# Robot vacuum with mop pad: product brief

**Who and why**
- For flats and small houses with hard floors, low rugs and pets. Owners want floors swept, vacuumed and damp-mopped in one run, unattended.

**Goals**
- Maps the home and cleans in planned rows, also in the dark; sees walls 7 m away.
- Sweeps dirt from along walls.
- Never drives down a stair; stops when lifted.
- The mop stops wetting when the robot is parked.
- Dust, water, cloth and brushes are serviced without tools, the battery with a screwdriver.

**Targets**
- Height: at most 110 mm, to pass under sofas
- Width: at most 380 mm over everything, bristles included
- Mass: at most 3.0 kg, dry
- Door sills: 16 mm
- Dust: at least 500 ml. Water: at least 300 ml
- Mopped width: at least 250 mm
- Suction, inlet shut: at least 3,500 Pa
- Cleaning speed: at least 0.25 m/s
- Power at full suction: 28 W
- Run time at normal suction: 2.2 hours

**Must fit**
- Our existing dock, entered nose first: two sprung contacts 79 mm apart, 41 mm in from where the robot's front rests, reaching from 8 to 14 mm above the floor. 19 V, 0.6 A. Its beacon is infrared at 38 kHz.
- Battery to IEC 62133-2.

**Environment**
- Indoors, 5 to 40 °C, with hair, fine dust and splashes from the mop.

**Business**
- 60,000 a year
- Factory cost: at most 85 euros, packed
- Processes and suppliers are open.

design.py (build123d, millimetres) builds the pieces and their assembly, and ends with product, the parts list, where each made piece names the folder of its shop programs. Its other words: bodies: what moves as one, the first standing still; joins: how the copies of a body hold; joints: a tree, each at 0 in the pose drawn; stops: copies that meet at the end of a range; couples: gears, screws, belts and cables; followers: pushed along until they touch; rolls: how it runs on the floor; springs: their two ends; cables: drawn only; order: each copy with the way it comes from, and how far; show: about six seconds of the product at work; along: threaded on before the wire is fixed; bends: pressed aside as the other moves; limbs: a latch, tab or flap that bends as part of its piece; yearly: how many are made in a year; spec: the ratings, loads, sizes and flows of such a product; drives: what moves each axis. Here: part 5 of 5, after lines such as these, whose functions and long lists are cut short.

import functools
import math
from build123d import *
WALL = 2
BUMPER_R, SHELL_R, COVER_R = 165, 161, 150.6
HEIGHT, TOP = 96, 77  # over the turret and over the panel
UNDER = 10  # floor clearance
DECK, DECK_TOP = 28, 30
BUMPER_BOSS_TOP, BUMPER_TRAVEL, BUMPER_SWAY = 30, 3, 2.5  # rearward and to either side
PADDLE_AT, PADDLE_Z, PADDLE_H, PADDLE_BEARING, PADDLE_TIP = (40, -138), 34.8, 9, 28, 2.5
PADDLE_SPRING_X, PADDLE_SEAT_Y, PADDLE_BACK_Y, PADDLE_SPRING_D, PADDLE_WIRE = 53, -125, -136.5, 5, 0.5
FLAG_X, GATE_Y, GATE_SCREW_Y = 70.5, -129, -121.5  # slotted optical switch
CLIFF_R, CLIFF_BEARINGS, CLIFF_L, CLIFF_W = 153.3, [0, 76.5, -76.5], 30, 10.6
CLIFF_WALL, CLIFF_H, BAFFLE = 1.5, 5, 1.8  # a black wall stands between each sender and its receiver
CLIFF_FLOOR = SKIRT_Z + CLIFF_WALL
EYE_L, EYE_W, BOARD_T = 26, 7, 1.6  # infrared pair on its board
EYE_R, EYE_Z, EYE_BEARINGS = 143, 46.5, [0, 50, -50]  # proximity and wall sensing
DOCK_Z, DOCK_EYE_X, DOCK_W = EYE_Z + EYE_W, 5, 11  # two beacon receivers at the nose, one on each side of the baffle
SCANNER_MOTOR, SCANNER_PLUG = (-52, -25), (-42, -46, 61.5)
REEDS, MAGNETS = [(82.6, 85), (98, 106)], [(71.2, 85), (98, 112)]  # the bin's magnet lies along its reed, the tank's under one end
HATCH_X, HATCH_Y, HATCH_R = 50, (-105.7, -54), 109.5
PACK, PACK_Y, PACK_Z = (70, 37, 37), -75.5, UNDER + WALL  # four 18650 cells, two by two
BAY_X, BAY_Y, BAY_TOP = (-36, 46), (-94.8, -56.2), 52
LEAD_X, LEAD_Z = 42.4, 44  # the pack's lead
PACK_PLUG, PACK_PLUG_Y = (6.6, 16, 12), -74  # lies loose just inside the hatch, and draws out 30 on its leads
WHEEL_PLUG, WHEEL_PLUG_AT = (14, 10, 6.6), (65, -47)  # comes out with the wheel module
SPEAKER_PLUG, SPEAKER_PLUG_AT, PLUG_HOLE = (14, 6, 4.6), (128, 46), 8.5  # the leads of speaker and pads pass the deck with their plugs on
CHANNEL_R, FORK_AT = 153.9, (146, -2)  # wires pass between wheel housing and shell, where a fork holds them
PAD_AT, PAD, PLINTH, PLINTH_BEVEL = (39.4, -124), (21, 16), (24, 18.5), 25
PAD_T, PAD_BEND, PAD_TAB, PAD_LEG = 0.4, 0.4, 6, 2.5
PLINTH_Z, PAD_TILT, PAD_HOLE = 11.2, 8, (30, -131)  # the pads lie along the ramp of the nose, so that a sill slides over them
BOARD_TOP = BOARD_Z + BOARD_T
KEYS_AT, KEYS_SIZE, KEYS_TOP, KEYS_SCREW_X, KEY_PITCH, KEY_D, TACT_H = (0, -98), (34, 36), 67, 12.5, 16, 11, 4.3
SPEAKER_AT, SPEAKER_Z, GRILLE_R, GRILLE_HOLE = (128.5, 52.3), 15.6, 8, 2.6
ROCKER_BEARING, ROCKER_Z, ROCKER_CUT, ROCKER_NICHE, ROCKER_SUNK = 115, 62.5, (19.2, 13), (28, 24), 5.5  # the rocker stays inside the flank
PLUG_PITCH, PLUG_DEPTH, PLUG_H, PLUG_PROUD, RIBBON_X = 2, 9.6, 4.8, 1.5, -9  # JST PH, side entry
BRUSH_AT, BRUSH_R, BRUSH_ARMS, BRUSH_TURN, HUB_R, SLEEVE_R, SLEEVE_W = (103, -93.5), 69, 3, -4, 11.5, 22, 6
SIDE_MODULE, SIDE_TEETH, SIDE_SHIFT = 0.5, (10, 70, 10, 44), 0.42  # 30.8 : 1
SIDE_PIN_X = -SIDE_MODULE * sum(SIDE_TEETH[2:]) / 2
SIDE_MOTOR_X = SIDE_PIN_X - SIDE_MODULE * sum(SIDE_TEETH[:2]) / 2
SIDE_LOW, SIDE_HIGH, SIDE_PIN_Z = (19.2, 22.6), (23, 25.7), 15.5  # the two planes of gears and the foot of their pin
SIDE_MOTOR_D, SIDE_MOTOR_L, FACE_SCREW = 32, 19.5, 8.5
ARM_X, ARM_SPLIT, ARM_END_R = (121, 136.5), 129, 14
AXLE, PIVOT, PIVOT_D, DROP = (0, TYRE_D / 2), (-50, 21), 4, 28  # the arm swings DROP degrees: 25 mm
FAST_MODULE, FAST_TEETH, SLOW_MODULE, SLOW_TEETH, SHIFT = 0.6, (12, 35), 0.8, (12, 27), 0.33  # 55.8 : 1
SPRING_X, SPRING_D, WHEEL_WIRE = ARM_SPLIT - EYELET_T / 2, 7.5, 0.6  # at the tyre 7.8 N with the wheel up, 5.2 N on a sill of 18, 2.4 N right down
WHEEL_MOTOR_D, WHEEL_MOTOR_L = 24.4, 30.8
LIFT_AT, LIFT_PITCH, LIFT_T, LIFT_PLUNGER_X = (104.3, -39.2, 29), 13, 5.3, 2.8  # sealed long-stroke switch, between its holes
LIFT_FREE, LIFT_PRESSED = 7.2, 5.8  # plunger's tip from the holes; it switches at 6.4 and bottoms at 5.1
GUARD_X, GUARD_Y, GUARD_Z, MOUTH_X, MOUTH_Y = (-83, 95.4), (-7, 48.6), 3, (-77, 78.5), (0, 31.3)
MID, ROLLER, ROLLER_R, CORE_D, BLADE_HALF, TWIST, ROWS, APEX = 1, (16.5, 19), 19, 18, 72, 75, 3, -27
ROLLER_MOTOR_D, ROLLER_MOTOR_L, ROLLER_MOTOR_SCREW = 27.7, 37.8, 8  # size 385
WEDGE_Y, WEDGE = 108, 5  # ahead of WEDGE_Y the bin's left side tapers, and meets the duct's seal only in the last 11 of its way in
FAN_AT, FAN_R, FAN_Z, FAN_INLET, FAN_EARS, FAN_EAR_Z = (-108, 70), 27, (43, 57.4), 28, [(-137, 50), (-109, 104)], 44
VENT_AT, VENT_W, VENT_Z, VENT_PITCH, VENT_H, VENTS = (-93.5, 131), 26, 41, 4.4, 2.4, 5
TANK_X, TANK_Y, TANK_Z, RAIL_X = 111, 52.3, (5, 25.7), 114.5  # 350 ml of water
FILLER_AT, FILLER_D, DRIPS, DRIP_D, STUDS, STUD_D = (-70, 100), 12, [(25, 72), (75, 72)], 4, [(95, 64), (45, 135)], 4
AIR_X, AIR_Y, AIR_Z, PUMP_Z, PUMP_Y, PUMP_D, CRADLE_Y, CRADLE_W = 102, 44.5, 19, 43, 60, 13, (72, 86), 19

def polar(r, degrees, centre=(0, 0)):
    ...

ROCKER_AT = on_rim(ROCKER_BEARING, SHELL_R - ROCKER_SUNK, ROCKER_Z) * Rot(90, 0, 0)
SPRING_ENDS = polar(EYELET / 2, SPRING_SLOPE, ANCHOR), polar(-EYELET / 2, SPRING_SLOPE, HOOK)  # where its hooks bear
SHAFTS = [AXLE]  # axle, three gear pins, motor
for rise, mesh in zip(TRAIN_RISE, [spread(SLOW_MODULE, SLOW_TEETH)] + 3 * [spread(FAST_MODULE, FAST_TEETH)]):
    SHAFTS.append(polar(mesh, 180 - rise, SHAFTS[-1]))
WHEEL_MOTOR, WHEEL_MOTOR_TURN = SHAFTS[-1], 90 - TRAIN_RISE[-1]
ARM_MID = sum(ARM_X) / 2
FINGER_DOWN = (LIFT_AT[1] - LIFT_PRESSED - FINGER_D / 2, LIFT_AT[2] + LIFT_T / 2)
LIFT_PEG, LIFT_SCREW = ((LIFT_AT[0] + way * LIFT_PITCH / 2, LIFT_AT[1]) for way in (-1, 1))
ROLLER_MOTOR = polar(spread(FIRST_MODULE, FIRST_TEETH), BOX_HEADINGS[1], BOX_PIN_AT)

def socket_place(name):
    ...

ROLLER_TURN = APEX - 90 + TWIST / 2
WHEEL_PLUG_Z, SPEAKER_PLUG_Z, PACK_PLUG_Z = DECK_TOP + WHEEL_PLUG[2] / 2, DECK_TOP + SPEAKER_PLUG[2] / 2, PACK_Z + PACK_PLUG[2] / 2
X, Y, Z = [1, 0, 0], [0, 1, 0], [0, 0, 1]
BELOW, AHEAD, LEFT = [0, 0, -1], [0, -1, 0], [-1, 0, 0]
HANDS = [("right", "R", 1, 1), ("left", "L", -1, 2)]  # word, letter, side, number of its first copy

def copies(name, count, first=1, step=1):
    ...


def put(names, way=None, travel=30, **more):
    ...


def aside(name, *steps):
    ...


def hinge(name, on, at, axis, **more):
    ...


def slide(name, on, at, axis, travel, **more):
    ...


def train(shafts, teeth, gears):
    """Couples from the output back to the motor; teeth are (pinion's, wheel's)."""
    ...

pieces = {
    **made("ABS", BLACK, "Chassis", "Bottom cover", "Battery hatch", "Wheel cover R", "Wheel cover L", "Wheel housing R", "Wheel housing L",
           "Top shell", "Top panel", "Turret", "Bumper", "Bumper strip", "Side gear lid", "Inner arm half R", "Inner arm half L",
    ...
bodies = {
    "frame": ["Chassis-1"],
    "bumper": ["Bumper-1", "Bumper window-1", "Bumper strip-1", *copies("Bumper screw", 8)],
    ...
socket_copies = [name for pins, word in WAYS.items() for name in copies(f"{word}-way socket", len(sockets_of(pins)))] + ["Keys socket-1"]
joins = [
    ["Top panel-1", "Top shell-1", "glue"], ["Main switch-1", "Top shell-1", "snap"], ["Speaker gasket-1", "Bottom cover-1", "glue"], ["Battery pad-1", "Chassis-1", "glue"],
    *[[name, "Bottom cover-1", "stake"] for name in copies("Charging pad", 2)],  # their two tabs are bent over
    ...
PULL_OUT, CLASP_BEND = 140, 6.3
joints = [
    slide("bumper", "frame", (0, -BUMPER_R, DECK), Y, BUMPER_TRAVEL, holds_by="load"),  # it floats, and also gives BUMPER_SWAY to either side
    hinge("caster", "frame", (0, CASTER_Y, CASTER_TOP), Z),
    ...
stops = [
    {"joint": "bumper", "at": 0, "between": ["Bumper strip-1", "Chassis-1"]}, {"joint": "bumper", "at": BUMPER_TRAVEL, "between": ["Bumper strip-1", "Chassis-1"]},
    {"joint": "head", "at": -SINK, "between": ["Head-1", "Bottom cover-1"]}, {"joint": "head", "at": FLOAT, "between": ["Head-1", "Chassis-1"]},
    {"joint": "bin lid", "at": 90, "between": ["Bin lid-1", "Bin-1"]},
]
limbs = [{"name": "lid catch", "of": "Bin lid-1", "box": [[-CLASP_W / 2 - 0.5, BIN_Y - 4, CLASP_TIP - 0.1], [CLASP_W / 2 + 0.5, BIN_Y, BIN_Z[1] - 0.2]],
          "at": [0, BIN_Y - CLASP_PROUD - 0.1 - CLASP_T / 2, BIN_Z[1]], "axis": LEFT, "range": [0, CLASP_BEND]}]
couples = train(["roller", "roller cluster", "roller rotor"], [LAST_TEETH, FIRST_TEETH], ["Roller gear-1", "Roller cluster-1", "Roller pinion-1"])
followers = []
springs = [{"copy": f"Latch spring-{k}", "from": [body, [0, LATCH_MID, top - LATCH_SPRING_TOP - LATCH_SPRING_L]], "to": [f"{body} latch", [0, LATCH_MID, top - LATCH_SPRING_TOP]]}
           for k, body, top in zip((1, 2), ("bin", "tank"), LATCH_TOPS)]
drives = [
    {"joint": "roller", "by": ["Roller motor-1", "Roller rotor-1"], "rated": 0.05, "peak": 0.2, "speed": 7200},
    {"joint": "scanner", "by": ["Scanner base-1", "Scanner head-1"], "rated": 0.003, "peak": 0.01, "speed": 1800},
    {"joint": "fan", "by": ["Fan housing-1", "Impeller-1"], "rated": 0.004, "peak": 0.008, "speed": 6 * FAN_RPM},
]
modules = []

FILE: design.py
for word, letter, side, k in HANDS:
    outward, inward = [side, 0, 0], [-side, 0, 0]
    inner, outer, cover, housing = (f"{name} {letter}-1" for name in ("Inner arm half", "Outer arm half", "Wheel cover", "Wheel housing"))
    arm, paddle_body, plunger = f"{word} arm", f"{word} paddle", f"{word} lift plunger"
    wheel_shafts = [f"{word} {name}" for name in ("wheel", "third cluster", "second cluster", "first cluster", "wheel rotor")]
    wheel_gears = [f"Wheel gear-{k}", f"Slow cluster-{k}", f"Fast cluster-{k + 2}", f"Fast cluster-{k}", f"Wheel pinion-{k}"]
    brush_shafts = [f"{word} {name}" for name in ("brush", "brush cluster", "brush rotor")]
    brush_gears = [f"Side gear-{k}", f"Side cluster-{k}", f"Side pinion-{k}"]
    pins, tufts = copies("Wheel gear pin", 3, k, 2), copies("Tuft", BRUSH_ARMS, k, 2)
    bodies.update({name: [copy] for name, copy in zip(wheel_shafts + brush_shafts, wheel_gears + brush_gears)})
    bodies[wheel_shafts[0]] += [f"Wheel axle-{k}", f"Wheel-{k}", f"Tyre-{k}", f"Wheel screw-{k}"]
    bodies[wheel_shafts[-1]] += [f"Wheel rotor-{k}"]
    bodies[brush_shafts[0]] += [f"Brush hub-{k}", *tufts]
    bodies[brush_shafts[-1]] += [f"Side rotor-{k}"]
    bodies[arm] = [inner, outer, *copies("Arm screw", 3, k, 2), f"Pivot pin-{k}", f"Wheel motor-{k}", *copies("Wheel motor screw", 2, k, 2), *pins, f"Wheel bush-{k}"]
    bodies[plunger] = [f"Lift plunger-{k}"]
    bodies[paddle_body] = [f"Paddle-{k}"]
    joins += [[name, inner, "press"] for name in [f"Pivot pin-{k}", f"Wheel bush-{k}", *pins]] + [[name, outer, "press"] for name in pins[1:]]
    joins += [[f"Wheel pinion-{k}", f"Wheel rotor-{k}", "press"], [f"Wheel gear-{k}", f"Wheel axle-{k}", "press"], [f"Tyre-{k}", f"Wheel-{k}", "overmould"],
              [f"Side pinion-{k}", f"Side rotor-{k}", "press"], [f"Side gear pin-{k}", f"Side gear case-{k}", "press"], [f"Hair seal-{k}", f"Side gear case-{k}", "glue"],
              [f"Brush hub-{k}", f"Side gear-{k}", "snap"], *[[name, f"Brush hub-{k}", "glue"] for name in tufts]]
    joints += [hinge(arm, "frame", (side * ARM_MID, *PIVOT), LEFT, range=[0, DROP], holds_by="load", lifted=True),
               hinge(paddle_body, "frame", (side * PADDLE_AT[0], PADDLE_AT[1], PADDLE_Z), [0, 0, side], range=[0, 8]),
               slide(plunger, "frame", (side * (LIFT_AT[0] + LIFT_PLUNGER_X), LIFT_AT[1] - LIFT_FREE, FINGER_DOWN[1]), Y, 2.1)]
    joints += [hinge(name, arm, (side * ARM_MID, *at), X) for name, at in zip(wheel_shafts, SHAFTS)]
    joints += [hinge(name, "frame", (side * (BRUSH_AT[0] + x), BRUSH_AT[1], SIDE_LOW[1]), [0, 0, -side]) for name, x in zip(brush_shafts, (0, SIDE_PIN_X, SIDE_MOTOR_X))]
    stops += [{"joint": arm, "at": 0, "between": [inner, housing]}, {"joint": arm, "at": DROP, "between": [inner, cover]}]
    couples += train(wheel_shafts, [SLOW_TEETH] + 3 * [FAST_TEETH], wheel_gears) + train(brush_shafts, [SIDE_TEETH[2:], SIDE_TEETH[:2]], brush_gears)
    followers += [{"joint": paddle_body, "between": [f"Paddle-{k}", "Bumper-1"], "toward": -1}, {"joint": plunger, "between": [f"Lift plunger-{k}", inner], "toward": -1}]
    springs += [{"copy": f"Wheel spring-{k}", "from": ["frame", [side * SPRING_X, *SPRING_ENDS[0]]], "to": [arm, [side * SPRING_X, *SPRING_ENDS[1]]]},
                {"copy": f"Paddle spring-{k}", "from": ["frame", [side * PADDLE_SPRING_X, PADDLE_SEAT_Y, PADDLE_Z]], "to": [paddle_body, [side * PADDLE_SPRING_X, PADDLE_BACK_Y, PADDLE_Z]]}]
    drives += [{"joint": wheel_shafts[0], "by": [f"Wheel motor-{k}", f"Wheel rotor-{k}"], "rated": 0.15, "peak": 0.4, "speed": 510},
               {"joint": brush_shafts[0], "by": [f"Side motor-{k}", f"Side rotor-{k}"], "rated": 0.03, "peak": 0.12, "speed": 1020}]
    modules += [
        aside(f"{word} side motor", put([f"Side motor-{k}", f"Side rotor-{k}"]), put(f"Side gear lid-{k}", BELOW), put(copies("Side motor screw", 2, k, 2), BELOW), put(f"Side pinion-{k}", BELOW)),
        aside(f"{word} side drive", put(f"Side gear case-{k}"), put(f"Side gear pin-{k}", Z), put(f"Side gear-{k}", Z), put(f"Side cluster-{k}", Z), put(f"@{word} side motor", Z)),
        put(f"@{word} side drive", BELOW, 60), put(copies("Side drive screw", 2, k, 2), BELOW),
        aside(f"{word} output", put(f"Wheel gear-{k}"), put(f"Wheel axle-{k}", outward, 40)),
        aside(f"{word} tyred wheel", put(f"Wheel-{k}"), put(f"Tyre-{k}", in_place="poured")),  # injection-moulded over the wheel
        aside(f"{word} wheel cover", put(cover), put([f"Lift switch-{k}", f"Lift plunger-{k}"], Z), put(f"Lift switch screw-{k}", Z)),
        aside(f"{word} wheel module", put(inner), put([f"Wheel bush-{k}", *pins], outward), put([f"Wheel motor-{k}", f"Wheel rotor-{k}"], inward),
              put(copies("Wheel motor screw", 2, k, 2), outward), *[put(name, outward, 40) for name in [*reversed(wheel_gears[1:]), f"@{word} output"]], put(outer, outward),
              put(copies("Arm screw", 3, k, 2), outward), put(f"@{word} tyred wheel", inward, 50), put(f"Wheel screw-{k}", inward), put(f"@{word} wheel cover", BELOW, 60),
              put(f"Pivot pin-{k}", inward, 60), put(housing, Z, 80), put(f"Wheel cover screw-{k}", BELOW), put(f"Wheel spring-{k}", Z)),
        put(f"@{word} wheel module", BELOW, 90), put(copies("Module screw", 2, k, 2), BELOW),
    ]

# The chassis is turned over for all that comes from below, until four screws hold the bottom cover; upright again, it takes the rest, and every plug is in reach before the top goes on
order = [
    put("Chassis-1"),
    put([*copies("Cliff lens", 6), *copies("Reed switch", 2), *copies("Light gate", 2)], Z), put([*copies("Infrared board", 6), *copies("Gate screw", 2)], Z), put("Dock board-1", Z),
    put(copies("Paddle", 2), Z), put(copies("Paddle washer", 2), Z), put(copies("Paddle screw", 2), Z), put(copies("Paddle spring", 2), Z),
    aside("caster roller", put("Caster roller-1"), put("Caster axle-1", X)),
    aside("caster", put("Caster body-1"), put("Caster stem-1", Z), put("@caster roller", BELOW)),
    put("@caster", BELOW, 50), put("Caster clip-1", X, 12),
    *modules,
    aside("roller drive", put("Gear plate-1"), put(["Bearing outer ring-1", "Bearing inner ring-1"], X), put("Roller gear pin-1", X), put(["Roller motor-1", "Roller rotor-1"], LEFT),
          put(copies("Roller motor screw", 2), X), put("Roller pinion-1", X), put("Roller gear-1", X), put("Roller cluster-1", X), put("Gear cover-1", X), put("Gear cover screw-1", X)),
    aside("head", put("Head-1"), put("@roller drive", X, 50), put(copies("Gear plate screw", 2), X)),
    put("@head", BELOW, 80), put("Air elbow-1", BELOW),
    aside("bottom", put("Bottom cover-1"), put(copies("Charging pad", 2), [0, *polar(-1, 90 - PAD_TILT)]), put([f"Speaker {part}-1" for part in ("basket", "cone", "gasket", "terminals")], Z)),
    put("@bottom", BELOW, 50), put(copies("Cover screw", 4), BELOW, 40),
    put("Bellows-1", [0, 1, 1]), put([*copies("Wheel plug", 2), "Speaker plug-1"], Z),
    aside("fan", put(["Fan housing-1", "Impeller-1"]), put(copies("Fan mount", 2), Z), put("Fan seal-1", Z)),
    put("@fan", Z, 50), put(copies("Fan washer", 2), Z), put(copies("Fan screw", 2), Z),
    aside("duct", put("Duct-1"), put("Duct seal-1", [*polar(1, WEDGE), 0])), put("@duct", Z),
    aside("pump", put("Air pump-1"), put("Pump cradle-1", Y), put("Hose-1", AHEAD)), put("@pump", Z),
    aside("main board", put("Main board-1"), put(socket_copies, Z)), put("@main board", Z), put(copies("Board screw", 4), Z),
    put(["Scanner base-1", "Scanner head-1"], Z, 50), put(copies("Scanner screw", 4), Z, 45),
    aside("key board", put("Key board-1"), *[put([f"Key switch-{k}", f"Key plunger-{k}"], Z) for k in (1, 2)]),
    aside("top", put("Top shell-1"), put("Main switch-1", [*polar(1, ROCKER_BEARING - 90), 0]), put("Turret-1", Z), put([*copies("Turret screw", 4), *copies("Key", 2)], BELOW, 70),
          put("@key board", BELOW, 60), put(copies("Key board screw", 2), BELOW), put("Top panel-1", Z)),
    put("@top", Z, 90), put(copies("Shell screw", 6), BELOW, 40),
    aside("bumper", put("Bumper-1"), put("Bumper window-1", Y, 120)), put("@bumper", AHEAD, 200), put("Bumper strip-1", BELOW), put(copies("Bumper screw", 8), BELOW),
    put("Battery pad-1", BELOW, 60), put(["Battery-1", "Battery plug-1"], BELOW, 60),
    put("Battery hatch-1", turn={"at": [0, HATCH_Y[1], UNDER + WALL], "axis": X, "angle": 8}, path=[[0, -2.6, -0.4], [0, 0, -30]]), put(copies("Hatch screw", 2), BELOW),
    aside("idle cap", put("Idle cap-1"), put("Idle bush-1", X)),
    aside("roller", put("Roller core-1"), put("Drive end-1", X), put("Idle end-1", LEFT), put("Idle pin-1", LEFT), put("@idle cap", LEFT),
          *[put(f"{name}-{k + 1}", [0, *polar(1, ROLLER_TURN + (k + shift) * 360 / ROWS)]) for name, shift in (("Blade", 0), ("Bristle row", 0.5)) for k in range(ROWS)]),
    put("@roller", path=[[-4.3, 0, 0], [0, 0, -60]]),
    aside("guard", put("Guard-1"), put("Lip-1", BELOW), put("Guard strip-1", BELOW), put(copies("Strip screw", 4), BELOW)), put("@guard", BELOW, 40),
    put(copies("Hair seal", 2), BELOW),
    *[step for word, _, side, k in HANDS for step in (
        aside(f"{word} brush", put(f"Brush hub-{k}"), *[put(f"Tuft-{k + 2 * n}", [*polar(side, side * BRUSH_TURN + n * 360 / BRUSH_ARMS), 0]) for n in range(BRUSH_ARMS)]),
        put(f"@{word} brush", BELOW))],
    aside("bin top", put("Bin top-1"), put("Lid seal-1", BELOW)),
    aside("filter", put("Fine filter-1"), put("Filter seal-1", LEFT)),
    aside("bin", put("Bin-1"), put("Flap-1", path=[[0, 8, 8], [0, 0, 50]]), put(["Magnet-1", "Latch spring-1", "Mesh filter-1"], Z, 50), put("@filter", Z, 50),
          put(["Filter cover-1", "Latch-1"], Z, 50), put("Bin lid-1", Z), put("@bin top", Z)),
    put("@bin", Y, PULL_OUT),  # its latch rides down on its ramp and springs up
    aside("tank lid", put("Tank lid-1"), put("Magnet-2", Z), put("Filler plug-1", Z)),
    aside("cloth", put("Cloth backing-1"), put("Cloth pile-1", BELOW), put("Cloth binding-1", in_place="tied")),  # the binding is folded round the edge and sewn
    aside("tank", put("Tank-1"), put([*copies("Drip valve", 4), "Latch spring-2"], Z), put("Air valve-1", AHEAD), put("Latch-2", Z), put("@tank lid", Z),
          put("Mop carrier-1", BELOW), put(copies("Hook tape", 4), BELOW), put("@cloth", BELOW)),
    put("@tank", Y, PULL_OUT),
]


def lead(d, *corners, to="frame", finish="black rubber"):
    """A cable along these corners, each rounded as widely as its legs allow; its far end is fast to the body named."""
    points = [Vector(corner) for corner in corners]
    legs = [b - a for a, b in zip(points, points[1:])]
    ways = [leg.normalized() for leg in legs]
    halves = [0, *(math.radians(a.get_angle(b)) / 2 for a, b in zip(ways, ways[1:])), 0]
    widest = [0.98 * leg.length / (math.tan(a) + math.tan(b)) for leg, a, b in zip(legs, halves, halves[1:])]
    through = [(points[0], ways[0])]
    for k, (before, after) in enumerate(zip(ways, ways[1:]), 1):
        r = min(widest[k - 1], widest[k], 8 * d)
        reach, bulge = r * math.tan(halves[k]), r / math.cos(halves[k]) - r
        through += [(points[k] - before * reach, before), (points[k] + (after - before).normalized() * bulge, (before + after).normalized()), (points[k] + after * reach, after)]
    through.append((points[-1], ways[-1]))
    kept = [stop for k, stop in enumerate(through) if k in (0, len(through) - 1) or min((stop[0] - through[k - 1][0]).length, (stop[0] - points[-1]).length) > 1.5]
    return {"d": d, "finish": finish, "through": [[to if stop is kept[-1] else "frame", *([round(v, 2) for v in vector] for vector in stop)] for stop in kept]}


def pair(d, *corners, to="frame"):
    """A red and a black core, or bundle of cores, that run side by side along these corners."""
    points = [Vector(corner) for corner in corners]
    ways = [(b - a).normalized() for a, b in zip(points, points[1:])]
    across = ways[0].cross(Vector(Z)).normalized()
    offsets = [across]
    for before, after in zip(ways, ways[1:]):
        onward = across - (before + after) * (across.dot(after) / (1 + before.dot(after)))
        offsets.append((across + onward) / (1 + across.dot(onward)))
        across = onward
    return [lead(d, *(point + offset * (way * 0.55 * d) for point, offset in zip(points, offsets + [across])), to=to, finish=finish) for way, finish in POLES]


def plug(name, run, across=0):
    """Where a lead leaves its plug on the main board, and its first corner."""
    return [(socket_place(name) * Pos(x, across, PLUG_H / 2)).position for x in (0, run)]


def pad_loop(side):
    """Down through the deck to a charging pad, with slack to lower the bottom cover."""
    return [(side * x, y, z) for x, y, z in ((*PAD_HOLE, 38), (*PAD_HOLE, 23.5), (40, -120, 23.5), (40, -102, 23.5), (31, -104, 17), (31, -116, 17), PAD_TAB_AT)]


def past_baffle(side, z):
    """Inboard of a wall sensor and the shell's baffle before it."""
    x, y = polar(EYE_R - 5, EYE_BEARINGS[1] - 90)
    return side * x, y, z


def round_hood(side, z, through=True):
    """The channel between the wheel housing and the shell: its mouth, or right through, by way of the fork."""
    mouth = [polar(CHANNEL_R, bearing - 90) for bearing in (58, 67)]
    rest = [polar(CHANNEL_R, -11), (FORK_AT[0], FORK_AT[1] - 9), (FORK_AT[0], FORK_AT[1] + 9), *(polar(CHANNEL_R, angle) for angle in (7.5, 13))]
    return [(side * x, y, z) for x, y in mouth + rest * through]


POLES, FINE, CORE, HEAVY = [(1, "#b02020 rubber"), (-1, "black rubber")], 1, 1.3, 1.7  # AWG 28, 24 and 20, or a bundle
PLUG_Z, CLIFF_TOP = BOARD_TOP + PLUG_H / 2, CLIFF_FLOOR + CLIFF_H + BOARD_T
PAD_TAB_AT = (PAD_HOLE[0], PAD_AT[1], PLINTH_Z + WALL + PAD_T)
SPEAKER_TAG = (SPEAKER_AT[0], SPEAKER_AT[1] + 9)
FAN_PLUG = [(*polar(FAN_R + out, -50, FAN_AT), FAN_Z[1] - 5.5) for out in (13, 3)]

# Rails
#   VBAT 14.8 V (12 to 16.8), 2 A running, 4 A peak: pack with protection, plug in the bay, "battery" lead (two wires a pole, thermistor), 4 A fuse, "switch" leads, main switch, and a shunt by which the controller holds the draw to 28 W.
#   DOCK 19 V, 0.6 A: charging pads, "pad" leads, diode, charger chip. It runs from the dock alone, so it wakes a flat pack; it charges while the main switch is on.
#   5 V, 1.5 A: step-down converter on VBAT, for scanner, pump and amplifier. 3.3 V, 0.6 A: a second one, for controller, Wi-Fi module and gyro.
#   SENSE 3.3 V, 0.2 A: switched from 3.3 V, for sensors, encoders and key lamps. Asleep, the controller turns 5 V and SENSE off.
# Loads and inputs
#   Wheel motors, 0.2 A running: one DRV8870 bridge each, which limits them to 0.5 A (0.4 N m at the wheel) and shorts the windings to brake.
#   Their Hall encoders and the lift switches are controller inputs: "wheel" leads, by way of the wheel plugs.
#   Roller motor, 2 A peak: MOSFET with shunt and diode, "roller" lead. Side motors, 0.5 A peak: MOSFET and diode each, "brush" leads.
#   Fan, 1 A: own driver on VBAT, with speed command and speed signal, "fan" lead. Scanner, 0.4 A: 5 V, spin command and serial data, "scanner" lead.
#   Air pump, 0.1 A: MOSFET. Speaker: amplifier. Bin and tank reeds: inputs, with their returns spliced to one pin. All four on the "rear" plug, the only one of seven ways; the speaker has a plug of its own on the deck.
#   Cliff and wall sensors: senders pulsed by two MOSFETs, receivers on analogue inputs, "sensors" leads. The controller takes lit less dark, so a drop and a blinded receiver both stop the robot.
#   Dock receivers, 38 kHz: two inputs, "nose sensors" lead. Light gates of the bumper: inputs, "bump" leads. Keys and their lamps: "keys" ribbon.
#   There is no emergency button: the main switch cuts VBAT, and lift switches, cliff sensors and stall current stop the drives.
# A lead of three to eight wires is drawn as one red and one black bundle
cables = [
    *pair(HEAVY, *plug("battery", 15), (LEAD_X, BAY_Y[1] + 9.7, LEAD_Z), (LEAD_X, -90, LEAD_Z), (LEAD_X, -90, PACK_PLUG_Z), (LEAD_X, PACK_PLUG_Y - PACK_PLUG[1] / 2, PACK_PLUG_Z)),
    *pair(HEAVY, (LEAD_X, PACK_PLUG_Y + PACK_PLUG[1] / 2, PACK_PLUG_Z), (LEAD_X, -59, PACK_PLUG_Z), (LEAD_X, -59, 36), (LEAD_X, -82, 36), (PACK[0] / 2, -82, 30)),
    *pair(CORE, *plug("fan", 8), (-57, -43, 70), (-64, -4, 70), (-82, 16, FAN_PLUG[0][2]), *FAN_PLUG),
    *pair(CORE, *plug("scanner", 4), (SCANNER_PLUG[0], SCANNER_PLUG[1] - 4, SCANNER_PLUG[2]), SCANNER_PLUG),
    *pair(0.8, *plug("keys", 9), *((x, y, KEYS_TOP - BOARD_T / 2) for x, y in ((-22, -65), (-66, -66), (-66, -75), (RIBBON_X, -73), (RIBBON_X, KEYS_AT[1] + KEYS_SIZE[1] / 2)))),  # slack to lift the shell
    *pair(FINE, *plug("nose sensors", 3, 5.5), (5.5, 3 - EYE_R, DOCK_Z + 5), (5.5, -EYE_R, DOCK_Z + 5)),
    *pair(FINE, *plug("nose sensors", 4, 1), (1, -138.5, EYE_Z), (1, -EYE_R, EYE_Z)),
    *pair(FINE, *plug("nose sensors", 4, -4), (-4, -138.5, 37), (-3, -CLIFF_R, 37), (-3, -CLIFF_R, CLIFF_TOP)),
    *[lead(CORE, *plug(f"{word} pad", 7), (side * PAD_HOLE[0], -141.5, 48), *pad_loop(side), finish=finish) for (word, _, side, _), (_, finish) in zip(HANDS, POLES)],
    *pair(FINE, *plug("rear", 14, -1), *round_hood(1, 58), *((x, SPEAKER_PLUG_AT[1], z) for x, z in ((146, 42), (144, SPEAKER_PLUG_Z), (SPEAKER_PLUG_AT[0] + SPEAKER_PLUG[0] / 2, SPEAKER_PLUG_Z)))),
    *pair(FINE, *((x, SPEAKER_PLUG_AT[1], SPEAKER_PLUG_Z) for x in (SPEAKER_PLUG_AT[0] - SPEAKER_PLUG[0] / 2, 113)), (113, 58, 44), (*SPEAKER_TAG, 44), (*SPEAKER_TAG, SPEAKER_Z + 3.9)),
]
for (x, y), across, z in zip(REEDS, (3, 5), (65.5, 63.5)):
    cables += pair(FINE, *plug("rear", 14, across), *round_hood(1, z), (136, 42, z), (108, 46, z + 4), (x, y + 4, z), (x, y + 4, DECK_TOP + 4))
for way, finish in POLES:
    tab_y, high, low = ROLLER_MOTOR[0] + way * 0.33 * ROLLER_MOTOR_D, 69 + way, 61 + 0.6 * way
    cables += [
        lead(CORE, *plug("roller", 18, way), (42 - way, -28, 62 + way), (38.5, tab_y, 66 + way), (38.5, tab_y, ROLLER_MOTOR[1] + 1.3), to="head", finish=finish),
        lead(HEAVY, *plug("switch", 8.5 + way, -2 * way), (56, -141, high), past_baffle(1, high), *round_hood(1, high), (136, 41, high), (116 + 6 * way, 42 - way, 66),
             *((ROCKER_AT * Pos(3.5 * way, 0, z)).position for z in (-27, -17)), finish=POLES[0][1]),
        lead(FINE, *plug("rear", 14, -5 - way), *round_hood(1, low), (132, 44, 52), (118, 72, 52), (AIR_X - 4 * way, 108, 56), (AIR_X - 4 * way, 107, PUMP_Z), (AIR_X - 4 * way, PUMP_Y + 36.5, PUMP_Z), finish=finish),
    ]

for word, _, side, _ in HANDS:
    tail, inlet, outlet = side * (ARM_X[0] - WHEEL_MOTOR_L - 3.8), *(side * (WHEEL_PLUG_AT[0] + way * WHEEL_PLUG[0] / 2) for way in (-1, 1))
    y, z = WHEEL_PLUG_AT[1], WHEEL_PLUG_Z
    eye, cliff, tower = polar(EYE_R + BOARD_T / 2, EYE_BEARINGS[1] - 90), polar(CLIFF_R, CLIFF_BEARINGS[1] - 90), side * (FLAG_X - 4)
    cables += [
        *pair(HEAVY, *plug(f"{word} wheel", 9), (side * 72, -42, 48), (side * 50, y, 49), (side * 50, y, z), (inlet, y, z)),
        *pair(HEAVY, (outlet, y - 2, z), (side * 79, y - 2, z), (side * 78.5, *WHEEL_MOTOR), (tail, *WHEEL_MOTOR), to=f"{word} arm"),
        *pair(FINE, (outlet, y + 3.3, z - 1), (side * 77, y + 3.5, z - 1), (side * 82, LIFT_AT[1] - 2, FINGER_DOWN[1]), (side * (LIFT_PEG[0] - 1.9), LIFT_AT[1] - 2, FINGER_DOWN[1])),
        *pair(FINE, *plug(f"{word} sensors", 14, 3 * side), (side * eye[0], eye[1], PLUG_Z + 2), (side * eye[0], eye[1], EYE_Z + EYE_W / 2)),
        *pair(FINE, *plug(f"{word} sensors", 8, -3 * side), past_baffle(side, 55.5), *round_hood(side, 55.5, through=False), (side * cliff[0], cliff[1], 52), (side * cliff[0], cliff[1], CLIFF_TOP)),
        *pair(FINE, *plug(f"{word} bump", 11), (side * 46, -143, 54), (tower, GATE_Y, 52), (tower, GATE_Y, DECK_TOP + 9)),
    ]
    for way, finish in POLES:
        tab = (side * (BRUSH_AT[0] + SIDE_MOTOR_X + 1.3), BRUSH_AT[1] + way * 0.33 * SIDE_MOTOR_D, DECK + SIDE_MOTOR_L + 1.5)
        cables.append(lead(CORE, *plug(f"{word} brush", 7, way * side), (side * 87, *tab[1:]), tab, finish=finish))

product = {
    "name": "Robot vacuum and mop",
    "yearly": 60000,
    "pieces": pieces,
    "bodies": bodies,
    "joins": joins,
    "joints": joints,
    "stops": stops,
    "couples": couples,
    "followers": followers,
    "limbs": limbs,
    "springs": springs,
    "drives": drives,
    "rolls": {"along": AHEAD, "wheels": [["right wheel", "Tyre-1"], ["left wheel", "Tyre-2"], ["caster roller", "Caster roller-1"]]},
    "bends": [["Bellows-1", "Bin-1"]],
    "cables": cables,
    "order": order,
    "show": [
        {"move": {"scanner": 720, "right brush": 360, "left brush": 360, "roller": 720, "fan": 1440}, "seconds": 1.5, "steady": True},
        {"move": {"roll": 300, "scanner": 2160, "right brush": 1440, "left brush": 1440, "roller": 2880, "fan": 5760}, "seconds": 3, "steady": True},
        {"move": {"bumper": BUMPER_TRAVEL, "scanner": 2340}, "seconds": 0.4},
        {"move": {"roll": 200, "bumper": 0, "caster": 180, "scanner": 2880, "right brush": 1800, "left brush": 1800, "roller": 3600, "fan": 7200}, "seconds": 1.5},
    ],
    "spec": {"size": [2 * BUMPER_R + 14, 2 * BUMPER_R, HEIGHT], "grams": 2700, "volts": 14.8, "watts": 28, "run_hours": 2.2,  # 28 W at full suction; the hours are at 20 W
             "flows": [{"of": "air", "in": [MID, MOUTH_Y[0] + 2, GUARD_Z + 1], "out": [VENT_AT[0], VENT_AT[1] - 1, VENT_Z + 2 * VENT_PITCH]},
                       {"of": "water", "in": [*FILLER_AT, TANK_Z[1] - 8], "out": [*DRIPS[0], TANK_Z[0]]}]},
}
